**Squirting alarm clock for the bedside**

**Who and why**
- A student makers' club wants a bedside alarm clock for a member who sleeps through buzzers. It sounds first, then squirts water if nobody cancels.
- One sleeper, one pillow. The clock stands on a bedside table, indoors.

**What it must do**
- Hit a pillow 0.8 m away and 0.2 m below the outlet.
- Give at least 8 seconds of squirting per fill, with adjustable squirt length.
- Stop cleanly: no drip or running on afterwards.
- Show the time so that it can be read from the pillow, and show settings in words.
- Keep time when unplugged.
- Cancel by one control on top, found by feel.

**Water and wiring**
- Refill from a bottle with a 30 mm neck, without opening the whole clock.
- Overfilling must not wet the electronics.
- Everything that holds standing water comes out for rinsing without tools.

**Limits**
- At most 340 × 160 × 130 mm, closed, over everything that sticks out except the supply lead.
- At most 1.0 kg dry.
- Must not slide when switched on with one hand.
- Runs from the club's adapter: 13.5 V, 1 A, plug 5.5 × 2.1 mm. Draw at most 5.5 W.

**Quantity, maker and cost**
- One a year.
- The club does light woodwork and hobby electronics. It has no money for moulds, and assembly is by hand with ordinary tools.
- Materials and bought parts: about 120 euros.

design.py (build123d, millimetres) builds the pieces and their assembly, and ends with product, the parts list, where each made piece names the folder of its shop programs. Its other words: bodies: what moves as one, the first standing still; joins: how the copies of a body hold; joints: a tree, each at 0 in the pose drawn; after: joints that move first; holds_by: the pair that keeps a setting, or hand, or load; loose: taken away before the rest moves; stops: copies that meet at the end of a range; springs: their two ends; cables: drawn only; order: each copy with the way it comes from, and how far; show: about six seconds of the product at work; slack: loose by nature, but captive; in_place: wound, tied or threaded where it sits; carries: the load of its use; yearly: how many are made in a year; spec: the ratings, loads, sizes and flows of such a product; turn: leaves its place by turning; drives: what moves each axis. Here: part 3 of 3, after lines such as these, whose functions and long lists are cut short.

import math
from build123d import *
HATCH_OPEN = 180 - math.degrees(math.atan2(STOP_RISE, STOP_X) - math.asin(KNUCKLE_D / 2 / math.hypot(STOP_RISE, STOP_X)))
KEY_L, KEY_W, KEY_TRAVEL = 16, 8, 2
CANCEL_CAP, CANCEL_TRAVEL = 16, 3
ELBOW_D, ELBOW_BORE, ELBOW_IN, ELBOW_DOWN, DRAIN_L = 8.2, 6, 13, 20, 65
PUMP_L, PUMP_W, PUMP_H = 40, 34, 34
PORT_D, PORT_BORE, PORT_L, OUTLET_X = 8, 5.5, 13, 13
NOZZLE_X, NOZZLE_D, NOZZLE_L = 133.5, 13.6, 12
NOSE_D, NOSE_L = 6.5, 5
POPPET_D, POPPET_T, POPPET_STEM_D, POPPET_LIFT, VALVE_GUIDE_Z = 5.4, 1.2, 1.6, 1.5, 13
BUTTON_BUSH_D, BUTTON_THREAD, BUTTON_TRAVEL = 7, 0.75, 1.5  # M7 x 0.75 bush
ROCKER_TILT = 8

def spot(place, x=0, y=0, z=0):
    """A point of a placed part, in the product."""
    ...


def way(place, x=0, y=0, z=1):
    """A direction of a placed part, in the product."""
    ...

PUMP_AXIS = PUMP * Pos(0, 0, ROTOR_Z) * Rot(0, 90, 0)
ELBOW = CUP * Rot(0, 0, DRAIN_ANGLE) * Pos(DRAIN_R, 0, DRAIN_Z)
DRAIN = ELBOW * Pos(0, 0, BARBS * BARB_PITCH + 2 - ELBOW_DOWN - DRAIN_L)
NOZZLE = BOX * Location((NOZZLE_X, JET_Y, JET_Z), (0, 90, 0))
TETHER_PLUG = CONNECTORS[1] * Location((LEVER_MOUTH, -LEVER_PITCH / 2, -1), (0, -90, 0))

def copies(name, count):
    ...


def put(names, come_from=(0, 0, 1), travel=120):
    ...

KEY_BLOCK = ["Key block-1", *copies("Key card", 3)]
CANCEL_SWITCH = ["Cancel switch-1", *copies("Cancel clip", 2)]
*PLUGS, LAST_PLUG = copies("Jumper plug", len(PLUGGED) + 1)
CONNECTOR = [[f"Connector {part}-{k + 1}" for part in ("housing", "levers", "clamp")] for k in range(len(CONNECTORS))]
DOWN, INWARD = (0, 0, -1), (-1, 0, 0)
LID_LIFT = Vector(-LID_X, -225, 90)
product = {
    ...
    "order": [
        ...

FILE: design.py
        put(["Nozzle-1"], (1, 0, 0), 30),
        put(["Housing plate-1"], (0, -1, 0), 30), put(["Housing plate-2"], (0, -1, 0), 30),
        put(["Housing side-1"], (0, -1, 0), 30), put(["Housing end-1"], (0, -1, 0), 30),
        {"group": "ring", "steps": [put(["Cup ring-1"]), put(["Ring spigot-1"], DOWN, 20)]},
        put(["@ring"], travel=30),
        put(["Splice sleeve-1"], travel=40), put(CONNECTOR[2], travel=40),
        {"group": "door", "steps": [
            put(["Hatch door-1"]), put(["Knob-1"], DOWN, 20), put(["Knob screw-1"], travel=20)]},
        {"group": "lid", "steps": [
            put(["Lid-1"]), put(["Hatch frame-1"], travel=20), put(["@door"], DOWN, 20),
            put(["Hinge fixed leaf-1", "Hinge moving leaf-1"], DOWN, 20), put(copies("Hinge screw", 4), DOWN, 20), put(["Hatch stop-1"], DOWN, 20),
            put(KEY_BLOCK + copies("Key", 3), DOWN, 50), put(CANCEL_SWITCH + ["Cancel button-1"], DOWN, 50),
            put(["Series resistor-1"], travel=20), put(copies("Sleeve", 2), INWARD, 30)]},
        put(["@lid"], (0, -1, 0), 40),
        put(CONNECTOR[0], travel=40), put(CONNECTOR[1], travel=40), put([LAST_PLUG], way(TETHER_PLUG), 18),
    ],
    "show": [
        {"move": {"tuck 2": 259}, "seconds": 0.5},
        {"move": {"tuck 1": 260, "lid.slide": 80}, "seconds": 0.6},
        {"move": {"lid.slide": LID_LIFT.length, "lid.turn": 180}, "seconds": 1.5},
        {"move": {"hatch": HATCH_OPEN}, "seconds": 0.8},
        {"move": {"hatch": 0}, "seconds": 0.6},
        {"move": {"power": 2 * ROCKER_TILT}, "light": True, "seconds": 0.4},
        {"move": {"set 1": BUTTON_TRAVEL, "key 2": KEY_TRAVEL}, "seconds": 0.3},
        {"move": {"set 1": 0, "key 2": 0}, "seconds": 0.3},
        {"move": {"pump": 360, "valve": POPPET_LIFT}, "seconds": 0.2},
        {"move": {"pump": 3600}, "seconds": 1.3, "steady": True},
        {"move": {"cancel": CANCEL_TRAVEL}, "seconds": 0.3},
        {"move": {"cancel": 0, "valve": 0}, "seconds": 0.3},
    ],
    "spec": {
        "grams": 850,
        "volts": 13.5, "watts": 5.5,
        "flows": [{"of": "water", "bar": 0.3, "in": spot(PUMP_AXIS, z=PUMP_L / 2 + PORT_L - 1), "out": spot(NOZZLE, z=NOZZLE_L + NOSE_L - 1), "bore": 2,
                   "open": {"valve": POPPET_LIFT}, "shut": {"valve": 0}},
                  {"of": "water", "bar": 0.01, "in": spot(ELBOW, x=1 - ELBOW_IN), "out": spot(DRAIN, z=1), "bore": 5}],
    },
}
